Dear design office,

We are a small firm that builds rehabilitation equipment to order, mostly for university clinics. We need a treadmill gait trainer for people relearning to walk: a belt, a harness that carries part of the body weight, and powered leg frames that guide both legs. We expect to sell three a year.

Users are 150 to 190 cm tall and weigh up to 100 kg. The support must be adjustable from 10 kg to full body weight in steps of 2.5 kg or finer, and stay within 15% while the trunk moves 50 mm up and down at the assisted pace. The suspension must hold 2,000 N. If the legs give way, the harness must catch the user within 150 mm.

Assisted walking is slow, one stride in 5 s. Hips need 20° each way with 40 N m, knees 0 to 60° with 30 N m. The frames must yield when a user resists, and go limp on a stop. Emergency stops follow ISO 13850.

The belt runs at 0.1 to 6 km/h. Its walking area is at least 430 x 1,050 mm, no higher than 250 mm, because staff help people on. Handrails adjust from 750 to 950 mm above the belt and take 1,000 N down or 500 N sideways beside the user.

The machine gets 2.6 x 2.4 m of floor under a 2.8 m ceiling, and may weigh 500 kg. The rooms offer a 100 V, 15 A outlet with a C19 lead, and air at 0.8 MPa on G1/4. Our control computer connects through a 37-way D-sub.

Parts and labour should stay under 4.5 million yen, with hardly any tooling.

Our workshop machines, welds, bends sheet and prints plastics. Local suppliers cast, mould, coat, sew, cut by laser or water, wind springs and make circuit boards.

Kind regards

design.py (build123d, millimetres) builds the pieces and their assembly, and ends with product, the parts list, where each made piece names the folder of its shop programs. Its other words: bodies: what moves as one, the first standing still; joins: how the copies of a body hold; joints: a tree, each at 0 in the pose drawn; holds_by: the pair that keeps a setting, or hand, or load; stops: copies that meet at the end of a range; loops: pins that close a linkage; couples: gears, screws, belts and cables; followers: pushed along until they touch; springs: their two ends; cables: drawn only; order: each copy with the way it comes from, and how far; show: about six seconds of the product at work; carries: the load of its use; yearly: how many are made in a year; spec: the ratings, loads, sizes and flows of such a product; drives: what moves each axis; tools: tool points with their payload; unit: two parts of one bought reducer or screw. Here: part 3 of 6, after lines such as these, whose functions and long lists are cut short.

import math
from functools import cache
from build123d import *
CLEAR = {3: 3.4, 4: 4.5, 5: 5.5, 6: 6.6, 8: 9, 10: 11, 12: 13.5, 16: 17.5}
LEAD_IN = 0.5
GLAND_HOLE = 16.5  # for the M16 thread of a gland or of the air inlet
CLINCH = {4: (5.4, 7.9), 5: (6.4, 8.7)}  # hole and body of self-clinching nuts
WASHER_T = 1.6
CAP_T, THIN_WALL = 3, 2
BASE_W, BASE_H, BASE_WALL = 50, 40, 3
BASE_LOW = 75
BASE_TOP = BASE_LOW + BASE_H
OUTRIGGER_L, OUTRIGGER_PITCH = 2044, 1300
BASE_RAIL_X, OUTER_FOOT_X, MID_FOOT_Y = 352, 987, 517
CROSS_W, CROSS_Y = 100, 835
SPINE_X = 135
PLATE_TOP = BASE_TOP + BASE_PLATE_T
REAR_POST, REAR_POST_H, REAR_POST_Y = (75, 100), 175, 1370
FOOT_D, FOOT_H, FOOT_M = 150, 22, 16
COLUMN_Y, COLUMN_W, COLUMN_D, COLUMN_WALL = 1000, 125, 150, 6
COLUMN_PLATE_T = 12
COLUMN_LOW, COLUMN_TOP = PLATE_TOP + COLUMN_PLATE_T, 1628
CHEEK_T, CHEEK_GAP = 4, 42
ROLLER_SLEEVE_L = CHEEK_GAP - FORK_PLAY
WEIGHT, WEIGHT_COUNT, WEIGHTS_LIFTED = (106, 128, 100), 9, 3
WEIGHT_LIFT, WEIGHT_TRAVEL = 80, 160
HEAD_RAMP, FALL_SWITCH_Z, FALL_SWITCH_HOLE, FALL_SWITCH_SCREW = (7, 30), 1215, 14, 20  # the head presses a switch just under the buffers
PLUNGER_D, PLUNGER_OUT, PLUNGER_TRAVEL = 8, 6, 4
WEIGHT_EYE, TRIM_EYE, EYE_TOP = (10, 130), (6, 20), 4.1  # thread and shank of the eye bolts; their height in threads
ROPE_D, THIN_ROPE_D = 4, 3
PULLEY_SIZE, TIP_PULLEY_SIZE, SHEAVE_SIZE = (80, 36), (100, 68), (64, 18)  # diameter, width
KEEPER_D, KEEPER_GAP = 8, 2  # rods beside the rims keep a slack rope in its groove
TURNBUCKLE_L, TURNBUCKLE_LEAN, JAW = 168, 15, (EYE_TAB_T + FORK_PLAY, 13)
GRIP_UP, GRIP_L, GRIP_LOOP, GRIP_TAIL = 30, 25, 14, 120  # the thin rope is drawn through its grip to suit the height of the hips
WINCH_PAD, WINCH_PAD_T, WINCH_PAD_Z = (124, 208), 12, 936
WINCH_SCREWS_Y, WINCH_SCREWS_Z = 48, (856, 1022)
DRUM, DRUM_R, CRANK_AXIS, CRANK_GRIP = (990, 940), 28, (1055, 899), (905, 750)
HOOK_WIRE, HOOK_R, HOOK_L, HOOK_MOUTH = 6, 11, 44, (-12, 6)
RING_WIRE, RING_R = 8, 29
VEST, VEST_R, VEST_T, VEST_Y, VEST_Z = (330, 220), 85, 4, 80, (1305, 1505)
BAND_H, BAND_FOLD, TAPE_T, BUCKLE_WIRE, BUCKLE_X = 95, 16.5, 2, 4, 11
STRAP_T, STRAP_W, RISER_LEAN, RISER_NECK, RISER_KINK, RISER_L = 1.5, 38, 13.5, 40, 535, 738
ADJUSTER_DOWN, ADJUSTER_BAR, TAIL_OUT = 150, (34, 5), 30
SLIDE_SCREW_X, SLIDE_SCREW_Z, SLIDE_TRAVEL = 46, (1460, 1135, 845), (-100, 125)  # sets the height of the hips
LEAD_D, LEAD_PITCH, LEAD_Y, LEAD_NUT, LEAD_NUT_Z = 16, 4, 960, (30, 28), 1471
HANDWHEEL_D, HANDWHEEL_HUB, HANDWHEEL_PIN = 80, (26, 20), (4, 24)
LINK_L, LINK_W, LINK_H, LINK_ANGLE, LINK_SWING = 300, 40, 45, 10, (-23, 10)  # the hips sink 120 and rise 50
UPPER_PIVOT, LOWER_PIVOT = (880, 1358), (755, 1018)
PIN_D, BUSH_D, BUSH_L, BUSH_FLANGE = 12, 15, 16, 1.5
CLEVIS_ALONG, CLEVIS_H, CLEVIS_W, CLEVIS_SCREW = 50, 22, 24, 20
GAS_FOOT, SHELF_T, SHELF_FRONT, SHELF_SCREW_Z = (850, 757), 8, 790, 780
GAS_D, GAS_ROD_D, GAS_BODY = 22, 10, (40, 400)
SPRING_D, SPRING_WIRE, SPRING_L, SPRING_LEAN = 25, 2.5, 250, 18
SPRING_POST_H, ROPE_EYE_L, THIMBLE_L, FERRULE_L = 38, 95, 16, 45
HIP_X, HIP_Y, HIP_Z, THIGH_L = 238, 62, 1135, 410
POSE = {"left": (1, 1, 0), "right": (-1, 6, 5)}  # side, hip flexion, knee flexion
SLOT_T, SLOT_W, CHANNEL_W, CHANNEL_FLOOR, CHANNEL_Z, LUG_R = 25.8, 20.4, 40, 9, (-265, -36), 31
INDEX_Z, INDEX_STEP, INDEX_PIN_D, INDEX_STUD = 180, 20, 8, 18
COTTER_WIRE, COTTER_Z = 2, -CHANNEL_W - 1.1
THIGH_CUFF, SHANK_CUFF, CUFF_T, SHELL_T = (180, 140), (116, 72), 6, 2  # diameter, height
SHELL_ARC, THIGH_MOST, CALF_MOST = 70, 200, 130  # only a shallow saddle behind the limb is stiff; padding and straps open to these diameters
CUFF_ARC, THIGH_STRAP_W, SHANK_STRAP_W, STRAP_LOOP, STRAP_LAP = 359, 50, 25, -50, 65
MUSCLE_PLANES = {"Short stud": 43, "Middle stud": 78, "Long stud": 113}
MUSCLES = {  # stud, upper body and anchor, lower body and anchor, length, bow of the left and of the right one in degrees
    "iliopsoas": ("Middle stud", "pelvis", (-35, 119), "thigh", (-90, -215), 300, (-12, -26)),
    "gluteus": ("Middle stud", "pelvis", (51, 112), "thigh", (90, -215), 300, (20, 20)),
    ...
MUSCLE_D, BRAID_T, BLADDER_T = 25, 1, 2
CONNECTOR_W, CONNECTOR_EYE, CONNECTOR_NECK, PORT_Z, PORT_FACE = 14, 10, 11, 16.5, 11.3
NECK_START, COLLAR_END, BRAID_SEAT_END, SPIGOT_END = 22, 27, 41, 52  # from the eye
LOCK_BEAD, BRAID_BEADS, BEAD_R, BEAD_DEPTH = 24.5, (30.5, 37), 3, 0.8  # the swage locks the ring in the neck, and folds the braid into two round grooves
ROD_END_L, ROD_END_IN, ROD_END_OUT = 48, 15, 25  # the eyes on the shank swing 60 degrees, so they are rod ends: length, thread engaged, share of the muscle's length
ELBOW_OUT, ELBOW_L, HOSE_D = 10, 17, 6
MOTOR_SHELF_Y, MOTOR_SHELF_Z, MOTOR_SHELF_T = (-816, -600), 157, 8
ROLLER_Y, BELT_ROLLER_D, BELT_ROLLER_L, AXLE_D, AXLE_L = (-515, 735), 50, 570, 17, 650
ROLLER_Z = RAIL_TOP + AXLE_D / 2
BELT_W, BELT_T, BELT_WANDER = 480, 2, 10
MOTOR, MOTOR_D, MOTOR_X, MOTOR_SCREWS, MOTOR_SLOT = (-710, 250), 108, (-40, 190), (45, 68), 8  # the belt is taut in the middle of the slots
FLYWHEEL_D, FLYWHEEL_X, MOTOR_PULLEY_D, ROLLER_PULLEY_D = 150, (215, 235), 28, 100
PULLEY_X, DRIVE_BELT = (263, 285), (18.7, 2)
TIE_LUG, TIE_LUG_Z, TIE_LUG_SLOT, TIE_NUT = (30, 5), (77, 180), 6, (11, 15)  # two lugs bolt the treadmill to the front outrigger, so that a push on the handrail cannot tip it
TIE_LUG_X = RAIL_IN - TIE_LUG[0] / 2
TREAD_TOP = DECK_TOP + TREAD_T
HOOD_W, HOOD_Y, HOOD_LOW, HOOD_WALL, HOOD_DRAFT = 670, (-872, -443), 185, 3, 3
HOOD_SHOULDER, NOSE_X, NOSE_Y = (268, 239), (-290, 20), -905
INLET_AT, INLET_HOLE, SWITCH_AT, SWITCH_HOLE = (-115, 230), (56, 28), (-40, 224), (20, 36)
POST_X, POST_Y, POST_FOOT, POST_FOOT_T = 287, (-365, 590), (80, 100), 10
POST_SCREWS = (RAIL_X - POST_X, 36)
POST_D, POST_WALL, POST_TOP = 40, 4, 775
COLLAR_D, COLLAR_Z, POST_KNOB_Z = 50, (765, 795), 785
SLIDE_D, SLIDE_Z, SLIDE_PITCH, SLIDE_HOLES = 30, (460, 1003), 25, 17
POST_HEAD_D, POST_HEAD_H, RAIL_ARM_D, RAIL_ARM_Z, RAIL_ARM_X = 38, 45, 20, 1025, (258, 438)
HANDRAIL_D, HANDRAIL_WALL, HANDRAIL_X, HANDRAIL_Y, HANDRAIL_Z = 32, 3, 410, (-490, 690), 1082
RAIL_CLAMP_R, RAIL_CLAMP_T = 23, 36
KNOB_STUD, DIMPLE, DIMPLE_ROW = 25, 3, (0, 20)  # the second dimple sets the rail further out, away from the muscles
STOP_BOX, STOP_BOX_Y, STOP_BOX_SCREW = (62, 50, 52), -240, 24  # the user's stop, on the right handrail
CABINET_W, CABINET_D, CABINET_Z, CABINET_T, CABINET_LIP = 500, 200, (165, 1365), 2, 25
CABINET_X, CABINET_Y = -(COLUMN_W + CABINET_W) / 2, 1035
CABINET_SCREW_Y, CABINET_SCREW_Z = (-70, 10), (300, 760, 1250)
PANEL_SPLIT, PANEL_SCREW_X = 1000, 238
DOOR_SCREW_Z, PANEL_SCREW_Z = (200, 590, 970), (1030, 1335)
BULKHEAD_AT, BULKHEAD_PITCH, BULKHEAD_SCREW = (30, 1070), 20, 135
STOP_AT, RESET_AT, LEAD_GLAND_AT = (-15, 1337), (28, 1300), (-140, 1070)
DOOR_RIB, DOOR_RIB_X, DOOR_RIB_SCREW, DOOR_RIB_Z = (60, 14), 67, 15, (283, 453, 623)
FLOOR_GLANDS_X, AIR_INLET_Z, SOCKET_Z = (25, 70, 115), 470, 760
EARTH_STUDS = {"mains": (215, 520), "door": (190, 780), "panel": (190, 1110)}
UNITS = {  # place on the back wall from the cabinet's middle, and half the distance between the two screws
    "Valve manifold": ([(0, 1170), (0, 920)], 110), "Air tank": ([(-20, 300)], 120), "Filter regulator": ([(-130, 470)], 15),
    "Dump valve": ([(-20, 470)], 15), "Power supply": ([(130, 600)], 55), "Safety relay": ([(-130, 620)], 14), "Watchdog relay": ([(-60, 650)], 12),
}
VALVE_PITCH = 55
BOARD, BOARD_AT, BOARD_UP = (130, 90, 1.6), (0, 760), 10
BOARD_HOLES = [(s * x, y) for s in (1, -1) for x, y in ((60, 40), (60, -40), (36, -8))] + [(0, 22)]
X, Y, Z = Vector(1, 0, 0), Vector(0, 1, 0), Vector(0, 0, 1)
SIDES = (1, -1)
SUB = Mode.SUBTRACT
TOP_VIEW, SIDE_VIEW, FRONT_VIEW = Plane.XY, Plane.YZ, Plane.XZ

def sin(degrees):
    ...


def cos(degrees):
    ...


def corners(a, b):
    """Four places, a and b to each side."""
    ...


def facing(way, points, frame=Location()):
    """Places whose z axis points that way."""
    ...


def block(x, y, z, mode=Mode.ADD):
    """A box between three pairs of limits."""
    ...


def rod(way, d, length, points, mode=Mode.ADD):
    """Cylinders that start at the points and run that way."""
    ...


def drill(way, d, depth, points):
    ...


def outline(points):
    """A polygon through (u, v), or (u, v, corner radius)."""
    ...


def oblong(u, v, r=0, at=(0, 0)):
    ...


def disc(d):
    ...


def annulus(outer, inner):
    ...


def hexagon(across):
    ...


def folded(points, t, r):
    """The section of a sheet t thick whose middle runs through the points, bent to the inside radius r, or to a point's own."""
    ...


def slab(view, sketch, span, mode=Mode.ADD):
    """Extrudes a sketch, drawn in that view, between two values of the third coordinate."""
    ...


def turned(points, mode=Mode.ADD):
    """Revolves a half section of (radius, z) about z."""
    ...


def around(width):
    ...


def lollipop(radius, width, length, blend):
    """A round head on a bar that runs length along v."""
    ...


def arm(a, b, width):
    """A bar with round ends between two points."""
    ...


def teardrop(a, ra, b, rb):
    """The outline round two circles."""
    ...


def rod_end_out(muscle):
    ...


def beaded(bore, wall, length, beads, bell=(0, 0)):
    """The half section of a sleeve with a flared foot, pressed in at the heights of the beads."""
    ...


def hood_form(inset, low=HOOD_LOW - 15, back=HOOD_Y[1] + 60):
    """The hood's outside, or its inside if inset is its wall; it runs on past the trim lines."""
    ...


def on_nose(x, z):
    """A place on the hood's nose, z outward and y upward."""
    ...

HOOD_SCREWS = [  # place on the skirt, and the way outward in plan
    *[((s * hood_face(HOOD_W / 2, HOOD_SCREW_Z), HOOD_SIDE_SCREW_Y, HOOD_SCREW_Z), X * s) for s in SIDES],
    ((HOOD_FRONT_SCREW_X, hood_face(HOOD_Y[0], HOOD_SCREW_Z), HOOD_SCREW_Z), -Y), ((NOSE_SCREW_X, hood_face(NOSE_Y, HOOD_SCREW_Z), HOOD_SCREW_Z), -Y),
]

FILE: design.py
@cache
def make_hood():
    """Its origin is the treadmill's."""
    with BuildPart() as p:
        add(hood_form(0))
        add(hood_form(HOOD_WALL, HOOD_LOW - 20), mode=SUB)
        block(around(HOOD_W + 50), (NOSE_Y - 20, HOOD_Y[1]), (HOOD_LOW, 500), Mode.INTERSECT)
        for at, (u, v) in ((INLET_AT, INLET_HOLE), (SWITCH_AT, SWITCH_HOLE)):
            extrude(on_nose(*at) * oblong(u, v, 6), 2 * HOOD_WALL, both=True, mode=SUB)
        for at, out in HOOD_SCREWS:
            drill(-out * cos(HOOD_DRAFT) - Z * sin(HOOD_DRAFT), 6.5, HOOD_WALL + 1, [at])
    return p.part


# ---------------------------------------------------------------- parallel bars

POST_LOW = TREAD_TOP + POST_FOOT_T
SLIDE_ROW = [POST_KNOB_Z + SLIDE_PITCH * (k - SLIDE_HOLES // 2) for k in range(SLIDE_HOLES)]


@cache
def make_post_foot():
    with BuildPart() as p:
        slab(TOP_VIEW, oblong(*POST_FOOT, 14), (0, POST_FOOT_T))
        drill(Z, CLEAR[8], POST_FOOT_T, corners(*POST_SCREWS))
    return p.part


@cache
def make_post():
    with BuildPart() as p:
        slab(TOP_VIEW, annulus(POST_D, POST_D - 2 * POST_WALL), (0, POST_TOP - POST_LOW))
    return p.part


@cache
def make_post_collar():
    """Its origin is the post's top."""
    low, high = (z - POST_TOP for z in COLLAR_Z)
    r, bore, seat = COLLAR_D / 2, SLIDE_D / 2 + 0.15, POST_D / 2 + 0.15
    with BuildPart() as p:
        turned([(seat, low), (r - 1, low), (r, low + 1), (r, high - 2), (r - 2, high), (bore + LEAD_IN, high), (bore, high - LEAD_IN), (bore, 0), (seat, 0)])
        drill(-X, 8, r, [(r, 0, POST_KNOB_Z - POST_TOP)])
    return p.part


@cache
def make_post_slide():
    """Its origin is its top."""
    with BuildPart() as p:
        slab(TOP_VIEW, annulus(SLIDE_D, SLIDE_D - 2 * POST_WALL), (SLIDE_Z[0] - SLIDE_Z[1], 0))
        drill(X, 8.5, SLIDE_D, [(-SLIDE_D / 2, 0, z - SLIDE_Z[1]) for z in SLIDE_ROW])
    return p.part


@cache
def make_post_head():
    r, plug, up = POST_HEAD_D / 2, SLIDE_D / 2 - POST_WALL - 0.15, RAIL_ARM_Z - SLIDE_Z[1]
    with BuildPart() as p:
        turned([(0, -30), (plug - 1, -30), (plug, -29), (plug, 0), (r, 0), (r, POST_HEAD_H - 3), (r - 3, POST_HEAD_H), (0, POST_HEAD_H)])
        drill(X, RAIL_ARM_D + 0.1, 2 * r, [(-r, 0, up)])
        drill(Y, 8, r, [(0, -r, up)])
        drill(X, 8, 2 * r, [(-r, 0, SLIDE_ROW[-1] - SLIDE_Z[1])])
    return p.part


@cache
def make_rail_arm():
    """The knobs' tips enter its dimples."""
    r, length = RAIL_ARM_D / 2, RAIL_ARM_X[1] - RAIL_ARM_X[0]
    with BuildPart() as p:
        turned([(0, 0), (r - 1, 0), (r, 1), (r, length - 1), (r - 1, length), (0, length)])
        drill(-X, 8.5, DIMPLE, [(r, 0, x - RAIL_ARM_X[0]) for shift in DIMPLE_ROW for x in (POST_X - shift, HANDRAIL_X + shift)])
    return p.part


@cache
def make_rail_clamp():
    """Its origin lies on the handrail's axis."""
    t, down = RAIL_CLAMP_T, RAIL_ARM_Z - HANDRAIL_Z
    with BuildPart() as p:
        slab(FRONT_VIEW, lollipop(RAIL_CLAMP_R, HANDRAIL_D, down - 20, 10), around(t))
        fillet(p.edges().filter_by(Axis.Y).group_by(Axis.Z)[0], 5)
        drill(Y, HANDRAIL_D + 0.3, t, [(0, -t / 2, 0)])
        drill(X, RAIL_ARM_D + 0.1, HANDRAIL_D, [(-HANDRAIL_D / 2, 0, down)])
        drill(Y, 8, t / 2, [(0, -t / 2, down)])
        drill(-Z, 6, RAIL_CLAMP_R, [(0, 0, RAIL_CLAMP_R)])
    return p.part


@cache
def make_handrail():
    with BuildPart() as p:
        slab(FRONT_VIEW, annulus(HANDRAIL_D, HANDRAIL_D - 2 * HANDRAIL_WALL), (0, HANDRAIL_Y[1] - HANDRAIL_Y[0]))
    return p.part


# ---------------------------------------------------------------- valve cabinet; the shell's origin lies on the floor under its middle

UNIT_SCREWS = [(x + s * half, z) for places, half in UNITS.values() for x, z in places for s in SIDES]
BOARD_SCREWS = [(BOARD_AT[0] + x, BOARD_AT[1] + z) for x, z in BOARD_HOLES]
SOCKET_HOLE, SOCKET_SCREW = (12, 57), 32  # D-sub, 37 ways


@cache
def make_cabinet_shell():
    t = CABINET_T
    a, b, lip = (CABINET_W - t) / 2, (CABINET_D - t) / 2, CABINET_W / 2 - CABINET_LIP
    with BuildPart() as p:
        slab(TOP_VIEW, folded([(-lip, -b), (-a, -b), (-a, b), (a, b), (a, -b), (lip, -b)], t, t), CABINET_Z)
        drill(Y, CLINCH[4][0], t, [(s * PANEL_SCREW_X, -CABINET_D / 2, z) for s in SIDES for z in DOOR_SCREW_Z + PANEL_SCREW_Z])
        drill(-Y, CLEAR[5], t, [(x, CABINET_D / 2, z) for x, z in UNIT_SCREWS])
        drill(-Y, 4.2, t, [(x, CABINET_D / 2, z) for x, z in BOARD_SCREWS])
        drill(-Y, 4, t, [(x, CABINET_D / 2, z) for x, z in EARTH_STUDS.values()])
        drill(-X, CLEAR[6], t, [(CABINET_W / 2, y, z) for y in CABINET_SCREW_Y for z in CABINET_SCREW_Z])
        drill(-X, FALL_SWITCH_HOLE, t, [(CABINET_W / 2, COLUMN_Y - CABINET_Y, FALL_SWITCH_Z)])
        drill(-X, CLEAR[5], t, [(CABINET_W / 2, COLUMN_Y - CABINET_Y + s * FALL_SWITCH_SCREW, FALL_SWITCH_Z) for s in SIDES])
        drill(X, GLAND_HOLE, t, [(-CABINET_W / 2, 68, AIR_INLET_Z)])
        slab(SIDE_VIEW, oblong(*SOCKET_HOLE, 2, (0, SOCKET_Z)), (-a - t, -a + t), SUB)
        drill(X, CLEAR[3], t, [(-CABINET_W / 2, 0, SOCKET_Z + s * SOCKET_SCREW) for s in SIDES])
    return p.part


@cache
def make_cabinet_roof():
    with BuildPart() as p:
        slab(TOP_VIEW, oblong(CABINET_W, CABINET_D, 2 * CABINET_T), (0, CABINET_T))
    return p.part


@cache
def make_cabinet_floor():
    with BuildPart() as p:
        add(make_cabinet_roof())
        drill(Z, GLAND_HOLE, CABINET_T, [(x, 0) for x in FLOOR_GLANDS_X])
        for x in range(-200, -50, 20):  # the valves' exhaust leaves here
            slab(TOP_VIEW, arm((x, -50), (x, 50), 6), (0, CABINET_T), SUB)
    return p.part


def panel(low, high, screws, earth):
    with BuildPart() as p:
        slab(FRONT_VIEW, oblong(CABINET_W - 2, high - low, 3, (0, (low + high) / 2)), (-CABINET_T, 0))
        drill(-Y, CLEAR[4], CABINET_T, [(s * PANEL_SCREW_X, 0, z) for s in SIDES for z in screws])
        drill(-Y, 4, CABINET_T, [(earth[0], 0, earth[1])])
    return p.part


DOOR_RIB_SCREWS = [(DOOR_RIB_X + s * DOOR_RIB_SCREW, z) for s in SIDES for z in DOOR_RIB_Z]


@cache
def make_cabinet_door():
    with BuildPart() as p:
        add(panel(CABINET_Z[0], PANEL_SPLIT - 1, DOOR_SCREW_Z, EARTH_STUDS["door"]))
        drill(-Y, CLEAR[4], CABINET_T, [(x, 0, z) for x, z in DOOR_RIB_SCREWS])
    return p.part


@cache
def make_door_rib():
    """A channel that stiffens the door from inside."""
    (w, h), t = DOOR_RIB, CABINET_T
    left, right = (DOOR_RIB_X + u for u in around(w - t))
    with BuildPart() as p:
        slab(TOP_VIEW, folded([(left, h), (left, t / 2), (right, t / 2), (right, h)], t, t), (DOOR_RIB_Z[0] - 20, DOOR_RIB_Z[-1] + 20))
        drill(Y, CLINCH[4][0], t, [(x, 0, z) for x, z in DOOR_RIB_SCREWS])
    return p.part


@cache
def make_valve_panel():
    t = CABINET_T
    with BuildPart() as p:
        add(panel(PANEL_SPLIT + 1, CABINET_Z[1], PANEL_SCREW_Z, EARTH_STUDS["panel"]))
        slab(FRONT_VIEW, oblong(12 * BULKHEAD_PITCH, 16, 4, BULKHEAD_AT), (-t, 0), SUB)
        drill(-Y, CLINCH[4][0], t, [(BULKHEAD_AT[0] + s * BULKHEAD_SCREW, 0, BULKHEAD_AT[1]) for s in SIDES])
        drill(-Y, 22.5, t, [(x, 0, z) for x, z in (STOP_AT, RESET_AT)])
        drill(-Y, GLAND_HOLE, t, [(LEAD_GLAND_AT[0], 0, LEAD_GLAND_AT[1])])
    return p.part


@cache
def make_signal_board():
    with BuildPart() as p:
        slab(TOP_VIEW, oblong(*BOARD[:2]), (0, BOARD[2]))
        drill(Z, 3.2, BOARD[2], BOARD_HOLES)
    return p.part


# ---------------------------------------------------------------- standard parts

KEY = {3: 2.5, 4: 3, 5: 4, 6: 5, 8: 6, 10: 8, 12: 10}


def screw(m, length, head, key):
    """A screw whose head has that half section and a hexagon socket."""
    top, c = max(z for _, z in head), min(0.12 * m, 0.6)
    with BuildPart() as p:
        turned([(0, -length), (m / 2 - c, -length), (m / 2, c - length), *head, (0, top)])
        slab(TOP_VIEW, hexagon(key), (top, top - 0.55 * key), SUB)
    return p.part

@cache
def cap_screw(m, length):
    r = {3: 5.5, 4: 7, 5: 8.5, 6: 10, 8: 13, 10: 16, 12: 18}[m] / 2
    return screw(m, length, [(m / 2, 0), (r, 0), (r, 0.9 * m), (r - 0.09 * m, m)], KEY[m])


@cache
def button_screw(m, length):
    r, h = {4: 7.6, 5: 9.5, 6: 10.5, 8: 14}[m] / 2, 0.55 * m
    return screw(m, length, [(m / 2, 0), (r, 0), (r, 0.15 * h), (0.9 * r, 0.4 * h), (0.42 * r, h)], KEY[m] - 1.3)


@cache
def countersunk_screw(m, length):
    return screw(m, length, [(m / 2, -0.62 * m), (1.12 * m, 0)], KEY[m] - 1)


@cache
def set_screw(m, length):
    return screw(m, length, [(m / 2, 0)], m / 2)


@cache
def nut(m, across, height, collar=0):
    with BuildPart() as p:
        slab(TOP_VIEW, hexagon(across), (0, height))
        if collar:
            turned([(0, height), (across / 2 - 0.5, height), (across / 2 - 1.6, height + collar), (0, height + collar)])
        drill(Z, m, height + collar, [(0, 0)])
    return p.part


@cache
def ring(outer, inner, height):
    with BuildPart() as p:
        slab(TOP_VIEW, annulus(outer, inner), (0, height))
    return p.part


def inner_ring(bore, outside, width, between):
    return ring(between, bore, width)


def outer_ring(bore, outside, width, between):
    return ring(outside, between + 0.1, width)


@cache
def dowel(d, length):
    with BuildPart() as p:
        rod(Z, d, length, [(0, 0)])
        chamfer(p.edges().filter_by(GeomType.CIRCLE), 0.6)
    return p.part


@cache
def e_clip(groove, t):
    with BuildPart() as p:
        add(ring(2 * groove, groove, t))
        half = [(0, 0.41 * groove), (groove / 2, 0.41 * groove), (groove + 1, 0.62 * groove)]
        slab(TOP_VIEW, outline([(u, -v) for u, v in half] + half[::-1]), (0, t), SUB)
    return p.part


@cache
def circlip(groove, wide, t):
    with BuildPart() as p:
        add(ring(groove, groove - 2 * wide, t))
        block((0, groove), around(2 * wide), (0, t), SUB)
    return p.part


@cache
def clinch_nut(m):
    shank, body = (d / 2 for d in CLINCH[m])
    with BuildPart() as p:
        turned([(m / 2, -0.9), (shank, -0.9), (shank, 0), (body, 0), (body, 2), (m / 2, 2)])
    return p.part


@cache
def make_earth_stud():
    with BuildPart() as p:
        turned([(0, 0), (2, 0), (2, 11.5), (1.55, 12), (0, 12)])
    return p.part


@cache
def make_clevis_pin():
    groove = -CLEVIS_W - 0.3
    with BuildPart() as p:
        turned([(0, 2), (6, 2), (6, 0), (4, 0), (4, groove), (3, groove), (3, groove - 0.75), (4, groove - 0.75), (4, groove - 2.5), (3.5, groove - 3), (0, groove - 3)])
    return p.part


@cache
def make_gland():
    with BuildPart() as p:
        turned([(0, -8), (8, -8), (8, 0), (7.6, 0), (7.6, 5.5), (10.6, 5.5), (10.6, 20), (7.6, 25), (0, 25)])
        slab(TOP_VIEW, hexagon(19), (0, 3.5))
        drill(Z, 10, 33, [(0, 0, -8)])
    return p.part


def star_knob(d, m, length):
    """Its stud points to -z."""
    r = d / 2
    with BuildPart() as p:
        turned([(0, 0), (0.42 * r, 0), (0.42 * r, 0.4 * r), (r, 0.62 * r), (r, 0.95 * r), (0.8 * r, 1.12 * r), (0, 1.12 * r)])
        drill(Z, 0.5 * r, d, [(1.13 * r * cos(60 * k), 1.13 * r * sin(60 * k)) for k in range(6)])
        rod(-Z, m, length, [(0, 0)])
    return p.part


@cache
def make_hand_knob():
    return star_knob(46, 8, KNOB_STUD)


@cache
def make_lock_knob():
    return star_knob(36, 8, 15)


@cache
def make_index_knob():
    return star_knob(30, 6, INDEX_STUD)


@cache
def make_foot_pad():
    with BuildPart() as p:
        turned([(0, 0), (FOOT_D / 2 - 2, 0), (FOOT_D / 2, 2), (FOOT_D / 2, FOOT_H - 4), (FOOT_D / 2 - 4, FOOT_H), (60, FOOT_H), (60, FOOT_H - 4), (0, FOOT_H - 4)])
    return p.part


@cache
def foot_spindle(top):
    with BuildPart() as p:
        turned([(0, FOOT_H - 4), (60, FOOT_H - 4), (60, FOOT_H), (50, FOOT_H + 4), (14, FOOT_H + 10), (FOOT_M / 2, FOOT_H + 14), (FOOT_M / 2, top), (0, top)])
        slab(TOP_VIEW, hexagon(19), (FOOT_H + 10, FOOT_H + 22))
    return p.part


@cache
def eye_bolt(m, length):
    with BuildPart() as p:
        turned([(0, -length), (m / 2, -length), (m / 2, 0), (1.1 * m, 0), (1.1 * m, 0.4 * m), (0.7 * m, 0.8 * m), (0, 0.8 * m)])
        with Locations((0, 0, (EYE_TOP - 1.8) * m)):
            Torus(1.4 * m, 0.4 * m, rotation=(90, 0, 0))
    return p.part


@cache
def make_index_pin():
    """Its origin lies under its grip; a spring cotter goes through it behind the far wall."""
    r, tip = INDEX_PIN_D / 2 - 0.02, -CHANNEL_W - 7
    with BuildPart() as p:
        turned([(0, tip), (r - 1, tip), (r, tip + 1), (r, 0), (7, 0), (7, 3), (5.5, 5), (5.5, 12), (7, 14), (7, 16), (0, 16)])
        drill(X, COTTER_WIRE + 0.2, 2 * r, [(-r, 0, COTTER_Z)])
    return p.part


@cache
def make_spring_cotter():
    """Its straight leg lies along x, through the pin's axis."""
    with BuildPart() as p:
        with BuildLine() as wire:
            FilletPolyline((12, 0), (-26, 0), (-26, 11), (-6, 2.6), (0, 6.1), (5.5, 2.6), (11, 6), radius=2.5)
        sweep(Plane((12, 0, 0), z_dir=-X) * disc(COTTER_WIRE), wire.line)
    return p.part


LEAD_TOP = COLUMN_TOP + COLUMN_PLATE_T + BUSH_FLANGE  # where the handwheel bears on its bush
LEAD_THREAD = (LEAD_NUT_Z + SLIDE_TRAVEL[0] - LEAD_TOP, -BUSH_L - 0.5)


@cache
def make_lead_screw():
    """Its origin lies level with the handwheel's hub."""
    (low, shoulder), r, end, (_, hub) = LEAD_THREAD, LEAD_D / 2, PIN_D / 2, HANDWHEEL_HUB
    with BuildPart() as p:
        turned([(0, low), (r - 2, low), (r, low + 2), (r, shoulder), (end, shoulder), (end, hub - 1), (end - 1, hub), (0, hub)])
        drill(X, HANDWHEEL_PIN[0], PIN_D, [(-end, 0, hub / 2)])
    return p.part


@cache
def make_lead_nut():
    across, high = LEAD_NUT
    with BuildPart() as p:
        block(around(across), around(across), (0, high))
        drill(Z, LEAD_D, high, [(0, 0)])
    return p.part


@cache
def make_handwheel():
    r, bore, (d, hub) = HANDWHEEL_D / 2, PIN_D / 2 + 0.01, HANDWHEEL_HUB
    with BuildPart() as p:
        turned([(bore, 0), (d / 2, 0), (d / 2, hub - 3), (r, hub + 2, 3), (r, hub + 14, 4), (r - 14, hub + 14, 3), (r - 18, hub + 6), (bore, hub + 3)])
        rod(Z, 13, 40, [(0, 7 - r, hub + 10)])
        drill(X, HANDWHEEL_PIN[0], d, [(-d / 2, 0, hub / 2)])
    return p.part


@cache
def make_spring_post():
    with BuildPart() as p:
        rod(Z, 10, SPRING_POST_H + 8, [(0, 0, -18)])
        slab(TOP_VIEW, hexagon(16), (0, 5))
        slab(SIDE_VIEW, arm((0, SPRING_POST_H - 12), (0, SPRING_POST_H), 10), around(4))
        drill(X, 5, 4, [(-2, 0, SPRING_POST_H)])
    return p.part


@cache
def make_selector_pin():
    with BuildPart() as p:
        turned([(0, -84), (3, -84), (4, -82), (4, 3), (6, 3), (6, 16), (12, 20), (12, 32), (9, 36), (0, 36)])
    return p.part


@cache
def make_link_bush():
    with BuildPart() as p:
        turned([(PIN_D / 2 + 0.03, BUSH_FLANGE), (9, BUSH_FLANGE), (9, 0), (BUSH_D / 2, 0), (BUSH_D / 2, BUSH_FLANGE - BUSH_L), (PIN_D / 2 + 0.03, BUSH_FLANGE - BUSH_L)])
    return p.part


@cache
def make_snap_hook():
    r, end = HOOK_R, HOOK_L / 2
    with BuildPart() as p:
        with BuildLine(SIDE_VIEW) as path:
            Line((r, HOOK_MOUTH[1]), (r, end))
            ThreePointArc((r, end), (0, end + r), (-r, end))
            Line((-r, end), (-r, -end))
            ThreePointArc((-r, -end), (0, -end - r), (r, -end))
            Line((r, -end), (r, HOOK_MOUTH[0]))
        sweep(Pos(0, r, HOOK_MOUTH[1]) * disc(HOOK_WIRE), path.line)
    return p.part


@cache
def make_snap_hook_gate():
    with BuildPart() as p:
        rod(Z, HOOK_WIRE, HOOK_MOUTH[1] - HOOK_MOUTH[0], [(0, HOOK_R, HOOK_MOUTH[0])])
    return p.part


@cache
def make_harness_ring():
    with BuildPart() as p:
        Torus(RING_R, RING_WIRE / 2, rotation=(90, 0, 0))
    return p.part


@cache
def make_belt_buckle():
    with BuildPart() as p:
        with BuildLine(FRONT_VIEW) as path:
            FilletPolyline(*[(i * BUCKLE_X, j * (BAND_H / 2 + BUCKLE_WIRE / 2 + 1)) for i, j in ((1, 1), (-1, 1), (-1, -1), (1, -1))], radius=BUCKLE_WIRE - 1, close=True)
        sweep(Pos(BUCKLE_X, 0, 0) * disc(BUCKLE_WIRE), path.line)
    return p.part


@cache
def make_belt_tape():
    """Both halves, closed; it lies round the belt's front right corner, whose middle is its origin."""
    with BuildPart() as p:
        revolve(FRONT_VIEW * oblong(TAPE_T, BAND_H - 4, at=(-VEST_R - TAPE_T / 2, BAND_H / 2)), Axis.Z, 90)
    return p.part


def cuff_strap(cuff, width):
    """Round the shell behind and the padding, through its loop at the front, and closed on itself."""
    r, t = cuff[0] / 2, STRAP_T
    with BuildPart() as p:
        for out, mode in ((t, Mode.ADD), (0, SUB)):
            edge = SHELL_ARC / 2 + math.degrees(math.acos((r + out) / (r + SHELL_T + out)))
            with BuildSketch():
                with BuildLine():
                    back = CenterArc((0, 0), r + SHELL_T + out, 90 - SHELL_ARC / 2, SHELL_ARC)
                    front = CenterArc((0, 0), r + out, 90 + edge, 360 - 2 * edge)
                    Line(back @ 1, front @ 0)
                    Line(front @ 1, back @ 0)
                make_face()
            extrude(amount=width / 2, both=True, mode=mode)
        revolve(Rot(0, 0, STRAP_LOOP - STRAP_LAP) * (FRONT_VIEW * oblong(2 * t, width, at=(r + t, 0))), Axis.Z, STRAP_LAP)
        rod(Z, 5, width + 6, [((r + 3) * cos(STRAP_LOOP), (r + 3) * sin(STRAP_LOOP), -width / 2 - 3)])
    return p.part


@cache
def make_thigh_strap():
    return cuff_strap(THIGH_CUFF, THIGH_STRAP_W)


@cache
def make_shank_strap():
    return cuff_strap(SHANK_CUFF, SHANK_STRAP_W)


@cache
def make_strap_adjuster():
    """Its jaw, at the origin, grips the webbing that is drawn through; the other webbing is sewn round its bar."""
    (down, d), inside = ADJUSTER_BAR, STRAP_W + 0.4
    with BuildPart() as p:
        slab(SIDE_VIEW, oblong(12, down + 16, 4, (0, 2 - down / 2)), around(inside + 6))
        block(around(inside), around(12), (-down - 6, -6), SUB)
        block(around(inside), around(STRAP_T), (-6, 10), SUB)
        rod(X, d, inside, [(-inside / 2, 0, -down)])
    return p.part


@cache
def make_rope_grip():
    with BuildPart() as p:
        slab(TOP_VIEW, oblong(16, 10, 3), (0, GRIP_L))
        slab(TOP_VIEW, arm((-THIN_ROPE_D / 2, 0), (THIN_ROPE_D / 2, 0), THIN_ROPE_D + 0.2), (0, GRIP_L), SUB)
    return p.part


@cache
def make_turnbuckle():
    """The bolt of its jaw lies on x; the rope's eye is on top."""
    with BuildPart() as p:
        slab(SIDE_VIEW, arm((0, 0), (0, 22), 15), around(JAW[1]))
        block(around(JAW[0]), around(15), (-8, 21), SUB)
        drill(X, CLEAR[6], JAW[1], [(-JAW[1] / 2, 0, 0)])
        rod(Z, 5, TURNBUCKLE_L - 50, [(0, 0, 25)])
        slab(FRONT_VIEW, arm((0, 45), (0, 110), 17), around(9))
        slab(FRONT_VIEW, arm((0, 56), (0, 99), 8), around(9), SUB)
        with Locations((0, 0, TURNBUCKLE_L - 14)):
            Torus(11.5, 2.5, rotation=(0, 90, 0))
    return p.part


@cache
def make_assist_spring():
    return ring(SPRING_D, SPRING_D - 2 * SPRING_WIRE, SPRING_L)


WINCH_X = COLUMN_W / 2 + WINCH_PAD_T
DRUM_AT, CRANK_AT, GRIP_AT = ((y - COLUMN_Y, z) for y, z in (DRUM, CRANK_AXIS, CRANK_GRIP))


@cache
def make_winch_frame():
    """The winch's pieces have their origin on the floor under its pad's face."""
    with BuildPart() as p:
        slab(SIDE_VIEW, oblong(*WINCH_PAD, 8, (0, WINCH_PAD_Z)), (0, 6))
        block((0, 131), around(100), (832, 840))
        block((106, 131), (-35, 15), (840, 890))
        slab(SIDE_VIEW, teardrop(DRUM_AT, 68, CRANK_AT, 32), (106, 127))
        slab(SIDE_VIEW, teardrop(DRUM_AT, 66, CRANK_AT, 30), (127, 131))  # the gears' cover, with the heads of its screws and the cap of the drum's bearing
        rod(X, 8, 3, [(131, DRUM_AT[0] + 58 * cos(a), DRUM_AT[1] + 58 * sin(a)) for a in range(4, 292, 72)])
        rod(X, 36, 3, [(131, *DRUM_AT)])
        drill(X, 121, 13, [(112, *DRUM_AT)])
        drill(X, 34, 13, [(112, *CRANK_AT)])
        drill(X, 20.1, 125, [(0, *DRUM_AT)])
        drill(X, 16.1, 24, [(108, *CRANK_AT)])
        drill(X, CLEAR[8], 6, [(0, s * WINCH_SCREWS_Y, z) for s in SIDES for z in WINCH_SCREWS_Z])
    return p.part


@cache
def make_winch_drum():
    with BuildPart() as p:
        rod(X, 20, 118, [(1, *DRUM_AT)])
        rod(X, 2 * DRUM_R, 88, [(12, *DRUM_AT)])
        rod(X, 110, 4, [(x, *DRUM_AT) for x in (10, 98)])
        rod(X, 120, 12.6, [(112.2, *DRUM_AT)])
    return p.part


@cache
def make_winch_crank():
    with BuildPart() as p:
        rod(X, 16, 40, [(109, *CRANK_AT)])
        rod(X, 32, 12.6, [(112.2, *CRANK_AT)])
        rod(X, 30, 22, [(133, *CRANK_AT)])
        slab(SIDE_VIEW, arm(CRANK_AT, GRIP_AT, 26), (149, 157))
        rod(X, 12, 118, [(157, *GRIP_AT)])
    return p.part


@cache
def make_winch_grip():
    with BuildPart() as p:
        turned([(6, 0), (14, 0), (14, 6), (12, 9), (13, 60), (12, 106), (15, 109), (15, 116), (6, 116)])
    return p.part


UPPER_LINK = Pos(0, *UPPER_PIVOT) * Rot(-LINK_ANGLE, 0, 0)
GAS_TOP = (UPPER_LINK * Pos(0, -CLEVIS_ALONG, -LINK_H / 2 - CLEVIS_H)).position
GAS_WAY = GAS_TOP - Vector(0, *GAS_FOOT)


def gas_eye():
    with BuildPart() as p:
        slab(SIDE_VIEW, lollipop(9, 12, GAS_BODY[0], 3), around(10))
        drill(X, 8.1, 10, [(-5, 0, 0)])
    return p.part


@cache
def make_gas_cylinder():
    with BuildPart() as p:
        add(gas_eye())
        rod(Z, GAS_D, GAS_BODY[1] - GAS_BODY[0], [(0, 0, GAS_BODY[0])])
        drill(-Z, GAS_ROD_D + 0.1, 120, [(0, 0, GAS_BODY[1])])
    return p.part


@cache
def make_gas_rod():
    with BuildPart() as p:
        add(gas_eye())
        rod(Z, GAS_ROD_D, GAS_WAY.length - GAS_BODY[1] + 30, [(0, 0, GAS_BODY[0])])
    return p.part


@cache
def make_potentiometer():
    """Its bush points to -z."""
    with BuildPart() as p:
        turned([(3.03, -8), (5, -8), (5, 0), (11, 0), (11, 14), (10, 15), (0, 15), (0, 8), (7, 8), (7, 3), (3.03, 3)])
        block(around(8), (0, 13), (6, 12))
    return p.part


@cache
def make_pot_shaft():
    with BuildPart() as p:
        turned([(0, -18), (3, -18), (3, 3.1), (6.8, 3.1), (6.8, 5.9), (0, 5.9)])
    return p.part


@cache
def make_elbow():
    """Its M5 thread points to -z and its hose leaves toward +x."""
    out = ELBOW_OUT
    with BuildPart() as p:
        turned([(0, -4), (2.5, -4), (2.5, 0), (4.5, 0), (4.5, out + 5), (0, out + 5)])
        rod(X, 10.5, ELBOW_L - 2, [(2, 0, out)])
        drill(Z, 3, out + 5.5, [(0, 0, -4)])
        drill(X, 3.6, ELBOW_L, [(0, 0, out)])
        drill(-X, HOSE_D, 10, [(ELBOW_L, 0, out)])
    return p.part


@cache
def make_rod_end():
    """Its eye lies on x and its thread points to -z."""
    with BuildPart() as p:
        rod(X, 28, 10.5, [(-5.25, 0, 0)])
        rod(X, 13, CONNECTOR_W, [(-CONNECTOR_W / 2, 0, 0)])
        rod(-Z, 10, ROD_END_L, [(0, 0)])
        drill(X, CONNECTOR_EYE, CONNECTOR_W, [(-CONNECTOR_W / 2, 0, 0)])
    return p.part


def leg_frames(leg):
    """Where pelvis, thigh and shank lie."""
    side, hip, knee = POSE[leg]
    pelvis = Pos(side * HIP_X, HIP_Y, HIP_Z)
    thigh = pelvis * Rot(-hip, 0, 0)
    return {"pelvis": pelvis, "thigh": thigh, "shank": thigh * Pos(0, 0, -THIGH_L) * Rot(knee, 0, 0)}


def muscle_line(leg, muscle):
    """A muscle's upper eye, its lower eye, the origin of its lower connector, and the lean of its chord about x."""
    kind, upper, a, lower, b, *_ = MUSCLES[muscle]
    frames, x = leg_frames(leg), POSE[leg][0] * MUSCLE_PLANES[kind]
    top, bottom = ((frames[body] * Pos(x, *at)).position for body, at in ((upper, a), (lower, b)))
    eye, bow = rod_end_out(muscle), muscle_bow(leg, muscle)
    lean = math.degrees(math.atan2(bottom.Y - top.Y, top.Z - bottom.Z) + math.asin(eye * sin(bow) / (top - bottom).length))
    return top, bottom, bottom + (Y * sin(bow - lean) + Z * cos(bow - lean)) * eye, lean


def muscle_bow(leg, muscle):
    return MUSCLES[muscle][6][POSE[leg][0] < 0]


def muscle_tube(leg, muscle, start, outer, wall, beads=()):
    """A muscle's bow between two straight ends, along z from the end that lies start from the lower connector's origin."""
    top, _, bottom, _ = muscle_line(leg, muscle)
    bow, straight = muscle_bow(leg, muscle), SPIGOT_END - start
    chord, (y, z) = (top - bottom).length - 2 * start * cos(bow), (straight * sin(bow), straight * cos(bow))
    with BuildPart() as end:
        if beads:
            revolve(beaded(outer - 2 * wall, wall, straight, [bead - start for bead in beads]), Axis.Z)
        else:
            slab(TOP_VIEW, annulus(outer, outer - 2 * wall), (0, straight))
    with BuildPart() as p:
        with BuildLine(SIDE_VIEW) as path:
            TangentArc((y, z), (y, chord - z), tangent=(y, z))
        sweep(Plane((0, y, z), x_dir=X, z_dir=(0, y, z)) * annulus(outer, outer - 2 * wall), path.line)
        with Locations(Plane((0, 0, 0), x_dir=X, z_dir=(0, y, z)), Plane((0, 0, chord), x_dir=X, z_dir=(0, y, -z))):
            add(end.part)
    return p.part


def make_braid(leg, muscle):
    """At its free thickness; the rings squeeze its ends."""
    return muscle_tube(leg, muscle, COLLAR_END, MUSCLE_D, BRAID_T, BRAID_BEADS)


def make_bladder(leg, muscle):
    return muscle_tube(leg, muscle, BRAID_SEAT_END, MUSCLE_D - 2 * BRAID_T, BLADDER_T)


def loop(a, ra, b, rb, t, width):
    """An endless belt round two wheels, along x."""
    with BuildPart() as p:
        slab(SIDE_VIEW, teardrop(a, ra + t, b, rb + t), around(width))
        slab(SIDE_VIEW, teardrop(a, ra, b, rb), around(width), SUB)
    return p.part


@cache
def make_running_belt():
    return loop((0, 0), BELT_ROLLER_D / 2, (ROLLER_Y[1] - ROLLER_Y[0], 0), BELT_ROLLER_D / 2, BELT_T, BELT_W)


@cache
def make_drive_belt():
    return loop((0, 0), ROLLER_PULLEY_D / 2, (MOTOR[0] - ROLLER_Y[0], MOTOR[1] - ROLLER_Z), MOTOR_PULLEY_D / 2, DRIVE_BELT[1], DRIVE_BELT[0])


@cache
def make_motor_stator():
    """Its origin lies on its axis, at its middle."""
    half, foot = (MOTOR_X[1] - MOTOR_X[0]) / 2, MOTOR_SHELF_Z + MOTOR_SHELF_T - MOTOR[1]
    with BuildPart() as p:
        rod(X, MOTOR_D, 2 * half, [(-half, 0, 0)])
        chamfer(p.edges().filter_by(GeomType.CIRCLE), 4)
        rod(-X, 60, 25, [(-half, 0, 0)])  # speed sensor
        block(around(120), around(176), (foot, foot + 5))
        for s in SIDES:
            block((s * 20, s * 26), around(80), (foot, -20))
        drill(X, 81, 2 * half - 40, [(20 - half, 0, 0)])
        drill(X, AXLE_D + 0.1, 2 * half, [(5 - half, 0, 0)])
        for x, y in corners(*MOTOR_SCREWS):
            slab(TOP_VIEW, arm((x, y - MOTOR_SLOT), (x, y + MOTOR_SLOT), CLEAR[8]), (foot, foot + 5), SUB)
    return p.part


@cache
def make_motor_rotor():
    half = (MOTOR_X[1] - MOTOR_X[0]) / 2
    with BuildPart() as p:
        rod(X, 80, 2 * half - 40.4, [(20.2 - half, 0, 0)])
        rod(X, AXLE_D, PULLEY_X[1] - MOTOR_X[0] - 8, [(8 - half, 0, 0)])
    return p.part


def footed_box(size, half):
    """A unit on two lugs, half to each side."""
    with BuildPart() as p:
        block(around(size[0]), around(size[1]), (0, size[2]))
        block(around(2 * half + 14), around(size[1]), (0, 3))
        drill(Z, CLEAR[5], 3, [(s * half, 0) for s in SIDES])
    return p.part


@cache
def make_belt_drive():
    with BuildPart() as p:
        add(footed_box((150, 100, 70), 85))
        for x in range(-60, 61, 15):
            block((x - 4, x + 4), around(100), (52, 70), SUB)
    return p.part


@cache
def make_contactor():
    return footed_box((44, 50, 65), 30)


@cache
def make_braking_resistor():
    return footed_box((100, 30, 25), 57)


def snap_in(hole, flange):
    """A part that snaps into the hood, z outward."""
    u, v = hole
    with BuildPart() as p:
        slab(TOP_VIEW, oblong(u + 2 * flange, v + 2 * flange, 6 + flange), (0, 2))
        slab(TOP_VIEW, oblong(u - 0.4, v - 0.4, 6), (-26, 0))
        for s in SIDES:
            slab(FRONT_VIEW, outline([(s * (u / 2 - 1), -HOOD_WALL - 0.1), (s * (u / 2 + 0.6), -HOOD_WALL - 0.1), (s * (u / 2 - 1), -14)]), around(8))
    return p.part


@cache
def make_mains_inlet():
    with BuildPart() as p:
        add(snap_in(INLET_HOLE, 2.5))
        slab(TOP_VIEW, oblong(29, 21, 3.5), (-19, 2), SUB)  # IEC 60320 C20
    return p.part


@cache
def make_mains_switch():
    with BuildPart() as p:
        add(snap_in(SWITCH_HOLE, 2))
        slab(SIDE_VIEW, outline([(-13, 2), (13, 2), (13, 7), (0, 3.5), (-13, 3)]), around(13))
    return p.part


@cache
def tube_plug(d, wall):
    """Its soft ribs are larger than the bore."""
    r, rib = d / 2, d / 2 - wall + 0.3
    with BuildPart() as p:
        turned([(0, -14), (rib - 1.5, -14), (rib, -11), (rib - 1, -11), (rib - 1, -8), (rib, -5), (rib - 1, -5), (rib - 1, 0), (r, 0), (r, 2), (r - 3, 5), (0, 6)])
    return p.part


@cache
def make_earth_lug():
    with BuildPart() as p:
        slab(TOP_VIEW, arm((0, 0), (6, 0), 8), (0, 0.8))
        rod(X, 4.4, 8, [(6, 0, 2.2)])
        drill(Z, 4.3, 0.8, [(0, 0)])
        drill(-X, 3, 6, [(14, 0, 2.2)])
    return p.part


def wall_unit(name, size):
    """A unit on the cabinet's back wall, z toward the door, with two M5 threads behind."""
    with BuildPart() as p:
        slab(TOP_VIEW, oblong(size[0], size[1], 3), (0, size[2]))
        drill(Z, 5, 12, [(s * UNITS[name][1], 0) for s in SIDES])
    return p.part


VALVE_X = [VALVE_PITCH * (k - 2.5) for k in range(6)]


@cache
def make_valve_manifold():
    with BuildPart() as p:
        add(wall_unit("Valve manifold", (6 * VALVE_PITCH, 40, 60)))
        rod(Z, 12, 8, [(x, 0, 60) for x in VALVE_X])
    return p.part


@cache
def make_muscle_regulator():
    with BuildPart() as p:
        block(around(50), (0, 38), (5, 55))
        slab(FRONT_VIEW, oblong(48, 48, 5, (0, 30)), (38, 90))
        drill(-Z, 5, 8, [(0, 20, 55)])
    return p.part


@cache
def make_pressure_sensor():
    with BuildPart() as p:
        rod(-Z, 5, 5, [(0, 0)])
        slab(TOP_VIEW, hexagon(10), (0, 5))
        block(around(10), around(12), (5, 22))
    return p.part


@cache
def make_air_tank():
    with BuildPart() as p:
        rod(X, 160, 400, [(-200, 0, 95)])
        fillet(p.edges().filter_by(GeomType.CIRCLE), 55)
        drill(X, 154, 290, [(-145, 0, 95)])
        add(wall_unit("Air tank", (280, 40, 17)))
        rod(Y, 18, 18, [(x, 78, 95) for x in (-40, 90)])
    return p.part


@cache
def make_filter_regulator():
    with BuildPart() as p:
        add(wall_unit("Filter regulator", (50, 40, 56)))
        rod(-Y, 40, 62, [(0, -20, 30)])
        rod(Y, 34, 45, [(0, 20, 30)])
        rod(Z, 36, 18, [(0, 0, 56)])
    return p.part


@cache
def make_dump_valve():
    with BuildPart() as p:
        add(wall_unit("Dump valve", (46, 40, 56)))
        block(around(26), (20, 65), (15, 45))
        rod(-Y, 20, 45, [(0, -20, 30)])  # silencer
    return p.part


@cache
def make_power_supply():
    return wall_unit("Power supply", (130, 97, 36))


@cache
def make_safety_relay():
    return wall_unit("Safety relay", (45, 100, 115))


@cache
def make_watchdog_relay():
    return wall_unit("Watchdog relay", (36, 90, 70))


FALL_SWITCH_L, FALL_SWITCH_NOSE = 43, CABINET_T + COLUMN_WALL


@cache
def make_fall_switch():
    """Its flange lies inside the cabinet's wall, and its nose reaches into the column, toward -z."""
    with BuildPart() as p:
        slab(TOP_VIEW, oblong(2 * FALL_SWITCH_SCREW + 14, 24, 4), (0, 3))
        slab(TOP_VIEW, oblong(28, 24, 2), (0, FALL_SWITCH_L))
        rod(-Z, FALL_SWITCH_HOLE - 1, FALL_SWITCH_NOSE, [(0, 0)])
        drill(Z, CLEAR[5], 3, [(s * FALL_SWITCH_SCREW, 0) for s in SIDES])
        drill(-Z, PLUNGER_D + 0.05, FALL_SWITCH_NOSE + 10, [(0, 0, 10)])
        drill(Z, 12, 2 + PLUNGER_TRAVEL, [(0, 0, 10)])
    return p.part


@cache
def make_fall_plunger():
    r, tip = PLUNGER_D / 2, -FALL_SWITCH_NOSE - PLUNGER_OUT
    with BuildPart() as p:
        turned([(0, tip), (r, tip, r - 0.5), (r, 10), (5.5, 10), (5.5, 12), (0, 12)])
    return p.part


BULKHEAD_X = [BULKHEAD_PITCH * (k - 5.5) for k in range(12)]


@cache
def make_hose_bulkhead():
    with BuildPart() as p:
        slab(TOP_VIEW, oblong(2 * BULKHEAD_SCREW + 16, 24, 4), (0, 4))
        rod(Z, 13, 32, [(x, 0, -14) for x in BULKHEAD_X])
        drill(Z, 6, 32, [(x, 0, -14) for x in BULKHEAD_X])
        drill(Z, CLEAR[4], 4, [(s * BULKHEAD_SCREW, 0) for s in SIDES])
    return p.part


@cache
def make_stop_button():
    with BuildPart() as p:
        turned([(0, -42), (9, -42), (9, -14), (11, -14), (11, 0), (15, 0), (15, 8), (9, 10), (9, 18), (20, 20), (20, 26), (13, 32), (0, 33)])
    return p.part


@cache
def make_reset_button():
    with BuildPart() as p:
        turned([(0, -42), (9, -42), (9, -14), (11, -14), (11, 0), (15, 0), (15, 9), (13, 11), (11, 11), (11, 10), (0, 10)])
    return p.part


@cache
def make_stop_box():
    """Its origin lies on the handrail's axis."""
    w, d, h = STOP_BOX
    with BuildPart() as p:
        slab(TOP_VIEW, oblong(w, d, 5), (1, h))
        drill(Y, HANDRAIL_D, d, [(0, -d / 2, 0)])
        drill(Z, 5, 12, [(s * STOP_BOX_SCREW, 0, 1) for s in SIDES])
        drill(-Z, 22, 14, [(0, 0, h)])
    return p.part


@cache
def make_stop_box_button():
    with BuildPart() as p:
        turned([(0, -12), (11, -12), (11, 0), (14, 0), (14, 4), (9, 4), (9, 10), (20, 12), (20, 18), (13, 24), (0, 25)])
    return p.part


@cache
def make_stop_box_saddle():
    with BuildPart() as p:
        rod(Y, HANDRAIL_D + 4, 20, [(0, -10, 0)])
        block(around(STOP_BOX[0]), around(20), (-3, 0))
        block(around(STOP_BOX[0]), around(20), (-1, HANDRAIL_D), SUB)
        drill(Y, HANDRAIL_D, 20, [(0, -10, 0)])
        drill(Z, CLEAR[5], 2, [(s * STOP_BOX_SCREW, 0, -3) for s in SIDES])
    return p.part


@cache
def make_air_inlet():
    with BuildPart() as p:
        rod(-Z, 16, 16, [(0, 0)])
        slab(TOP_VIEW, hexagon(19), (0, 16))
        drill(Z, 8, 32, [(0, 0, -16)])
        drill(-Z, 13.16, 11, [(0, 0, 16)])  # G1/4
    return p.part


@cache
def make_signal_socket():
    with BuildPart() as p:
        slab(TOP_VIEW, oblong(13, 2 * SOCKET_SCREW + 7, 1), (0, 1))
        slab(TOP_VIEW, oblong(9, 55, 2), (-8, 7))
        drill(Z, CLEAR[3], 1, [(0, s * SOCKET_SCREW) for s in SIDES])
    return p.part


# ---------------------------------------------------------------- layout, in the order of assembly

AT, WHERE, BODIES, JOINS, ORDER = {}, {}, {"frame": []}, [], []


def place(name, spots, body="frame"):
    """Notes the places of more copies of a piece, and gives their names."""
    names = []
    for spot in spots:
        AT.setdefault(name, []).append(spot)
        names.append(f"{name}-{len(AT[name])}")
        WHERE[names[-1]] = spot
    BODIES.setdefault(body, []).extend(names)
    return names


def bring(steps, copies, way=None, travel=60):
    """Notes the steps that bring copies in: from that way, or else each along its own z."""
    ways = {}
    for copy in copies:
        ways.setdefault(tuple(round(v, 6) + 0.0 for v in way or Plane(WHERE[copy]).z_dir), []).append(copy)
    steps += [{"put": names, "from": list(way), "travel": travel} for way, names in ways.items()]
    return copies


def fit(steps, name, spots, way=None, travel=60, body="frame"):
    return bring(steps, place(name, spots, body), way, travel)


def fasten(steps, kind, m, length, way, points, frame=Location(), body="frame", locked=False):
    """Screws whose heads bear at the points and look that way."""
    return fit(steps, f"{kind} screw M{m}x{length}" + " with thread lock" * locked, facing(way, points, frame), None, length + 2, body)


def then(steps, *moves):
    """The way of the last step goes on with these moves, from its place outward."""
    step = steps[-1]
    step["path"] = [list(Vector(*step.pop("from")) * step.pop("travel")), *map(list, moves)]


def built_aside(steps, name, inner, way, travel):
    steps += [{"group": name, "steps": inner}, {"put": ["@" + name], "from": list(way), "travel": travel}]


def join(how, some, others):
    """Joins copies pair by pair, or each of some to the one other."""
    JOINS.extend([a, b, how] for a, b in zip(some, others * len(some) if len(others) == 1 else others))


def weld(steps, name, spots, to, way=None, travel=60, body="frame"):
    """MIG welds, unless a comment says otherwise."""
    copies = fit(steps, name, spots, way, travel, body)
    for other in to:
        join("weld", copies, [other])
    return copies


def stand_on_feet(steps, spindle, points, under):
    """Levelling feet, each locked by a nut under its thread."""
    nuts = place("Foot nut", [Pos(x, y, under - 8) for x, y in points])
    for k, (x, y) in enumerate(points):
        foot = bring([], place("Foot pad", [Pos(x, y, 0)]) + place(spindle, [Pos(x, y, 0)]), Z)
        bring(steps, [nuts[k]], -Z, 20)
        bring(steps, foot, -Z, 90)


def hang_pulley(steps, name, spacer_name, at, gap, cheek, length, way, body="frame"):
    """A pulley with its bearing and two spacers between cheeks, on a screw along x."""
    wheel, spot = [], facing(X, [(0, *at)])[0]
    rim = fit(wheel, name, [spot], body=body)
    join("press", rim, fit(wheel, "Pulley bearing", [spot * Pos(0, 0, -4.5)], X, 50, body))
    if name != "Sheave":
        join("snap", fit(wheel, "Circlip", [spot * Pos(0, 0, 4.5)], X, 50, body), rim)
    for s in SIDES:
        fit(wheel, spacer_name, facing(X * s, [(s * 4.5, *at)]), None, 50, body)
    built_aside(steps, f"pulley {len(AT['Pulley bearing'])}", wheel, way, 110)
    fasten(steps, "Cap", 10, length, X, [(gap / 2 + cheek, *at)], body=body)
    fit(steps, "Lock nut", facing(-X, [(-gap / 2 - cheek, *at)]), None, 20, body)


def keep_rope(steps, at, angle, cheeks, way, name="Rope keeper", size=PULLEY_SIZE):
    """A rod between a pulley's cheeks, at that angle from +y toward +z."""
    out, r = Y * cos(angle) + Z * sin(angle), size[0] / 2 + KEEPER_GAP + KEEPER_D / 2
    weld(steps, name, facing(X, [Vector(0, *at) + out * r]), cheeks, way, 60)


def hang_roller(steps, at, way, x=0):
    """A guide roller on its sleeve."""
    wheel = []
    fit(wheel, "Guide roller", facing(X, [(x, *at)]))
    fit(wheel, "Roller sleeve", facing(X, [(x - ROLLER_SLEEVE_L / 2, *at)]))
    built_aside(steps, f"roller {len(AT['Guide roller'])}", wheel, way, 100)
    if x:
        fit(steps, "Roller washer", facing(X, [(x + ROLLER_SLEEVE_L / 2, *at)]))
        fasten(steps, "Cap", 10, 60, X, [(x + ROLLER_SLEEVE_L / 2 + 2, *at)])
    else:
        fasten(steps, "Cap", 10, 65, X, [(CHEEK_GAP / 2 + CHEEK_T, *at)])
        fit(steps, "Lock nut", facing(-X, [(-CHEEK_GAP / 2 - CHEEK_T, *at)]), None, 20)


def earth_point(steps, name, spot, sheet=None):
    """A lug under a screw of its own, or on a stud in a thin sheet; the paint is left off under its serrated washer."""
    if sheet:
        join("press", fit(steps, "Earth stud", [spot * Pos(0, 0, -CABINET_T)], -Plane(spot).z_dir, 15), sheet)
    fit(steps, "Earth washer", [spot], None, 20)
    LUGS[name] = fit(steps, "Earth lug", [spot * Pos(0, 0, 0.5)], None, 20)[0]
    if sheet:
        fit(steps, "Earth nut", [spot * Pos(0, 0, 1.3)], None, 20)
    else:
        fasten(steps, "Button", 4, 8, Z, [(0, 0, 1.3)], spot)


def washered(steps, kind, m, length, way, points, frame=Location(), body="frame", locked=False):
    """Screws on washers, which bear at the points."""
    fit(steps, f"Washer M{m}", facing(way, points, frame), None, 5, body)
    fasten(steps, kind, m, length, way, [Vector(p) + way * WASHER_T for p in points], frame, body, locked)

def lay_base(steps):
    z = BASE_LOW + BASE_H / 2
    beams = fit(steps, "Outrigger", [Pos(0, y, z) for y in (0, OUTRIGGER_PITCH)], Z)
    rails = weld(steps, "Base rail", [Pos(s * BASE_RAIL_X, 0, z) for s in SIDES], beams)
    cross = weld(steps, "Base cross tube", [Pos(0, CROSS_Y, z)], rails)
    spines = weld(steps, "Base spine", [Pos(s * SPINE_X, CROSS_Y + CROSS_W / 2, z) for s in SIDES], cross + beams[1:])
    for beam, y in zip(beams, (0, OUTRIGGER_PITCH)):
        weld(steps, "Outrigger cap", [Pos(s * (OUTRIGGER_L + CAP_T) / 2, y, z) for s in SIDES], [beam])
    plate = weld(steps, "Base plate", [Pos(0, COLUMN_Y, BASE_TOP)], cross + spines + beams[1:])
    post = weld(steps, "Rear post", [Pos(0, REAR_POST_Y, PLATE_TOP)], plate)
    weld(steps, "Rear post cap", [Pos(0, REAR_POST_Y, PLATE_TOP + REAR_POST_H)], post)
    feet = {beam: [(s * x, y) for s in SIDES for x in (BASE_RAIL_X, OUTER_FOOT_X)] for beam, y in zip(beams, (0, OUTRIGGER_PITCH))}
    feet |= {rail: [(s * BASE_RAIL_X, MID_FOOT_Y)] for rail, s in zip(rails, SIDES)}
    for tube, points in feet.items():
        weld(steps, "Weld nut", facing(-Z, [(x, y, BASE_LOW) for x, y in points]), [tube])
    join("crimp", fit(steps, "Tie nut", facing(-Y, [(s * TIE_LUG_X, TIE_NUT[1] - BASE_W / 2, z) for s in SIDES]), None, 18), beams[:1])
    stand_on_feet(steps, "Base foot spindle", sum(feet.values(), []), BASE_LOW - 13)


def lay_stack(steps, name, y, low, height, body):
    """Weights from the bottom up; the top ones hang on the selector pin. Gives the height of the pin and the top."""
    resting = WEIGHT_COUNT - WEIGHTS_LIFTED
    weights = [fit(steps, name, [Pos(0, y, low + k * height + WEIGHT_LIFT * (k >= resting))], Z, 1500, body if k >= resting else "frame")[0] for k in range(WEIGHT_COUNT)]
    join("rests", weights[1:resting] + weights[resting + 1:], weights[:resting - 1] + weights[resting:-1])
    return weights, low + (resting + 0.5) * height + WEIGHT_LIFT, low + WEIGHT_COUNT * height + WEIGHT_LIFT
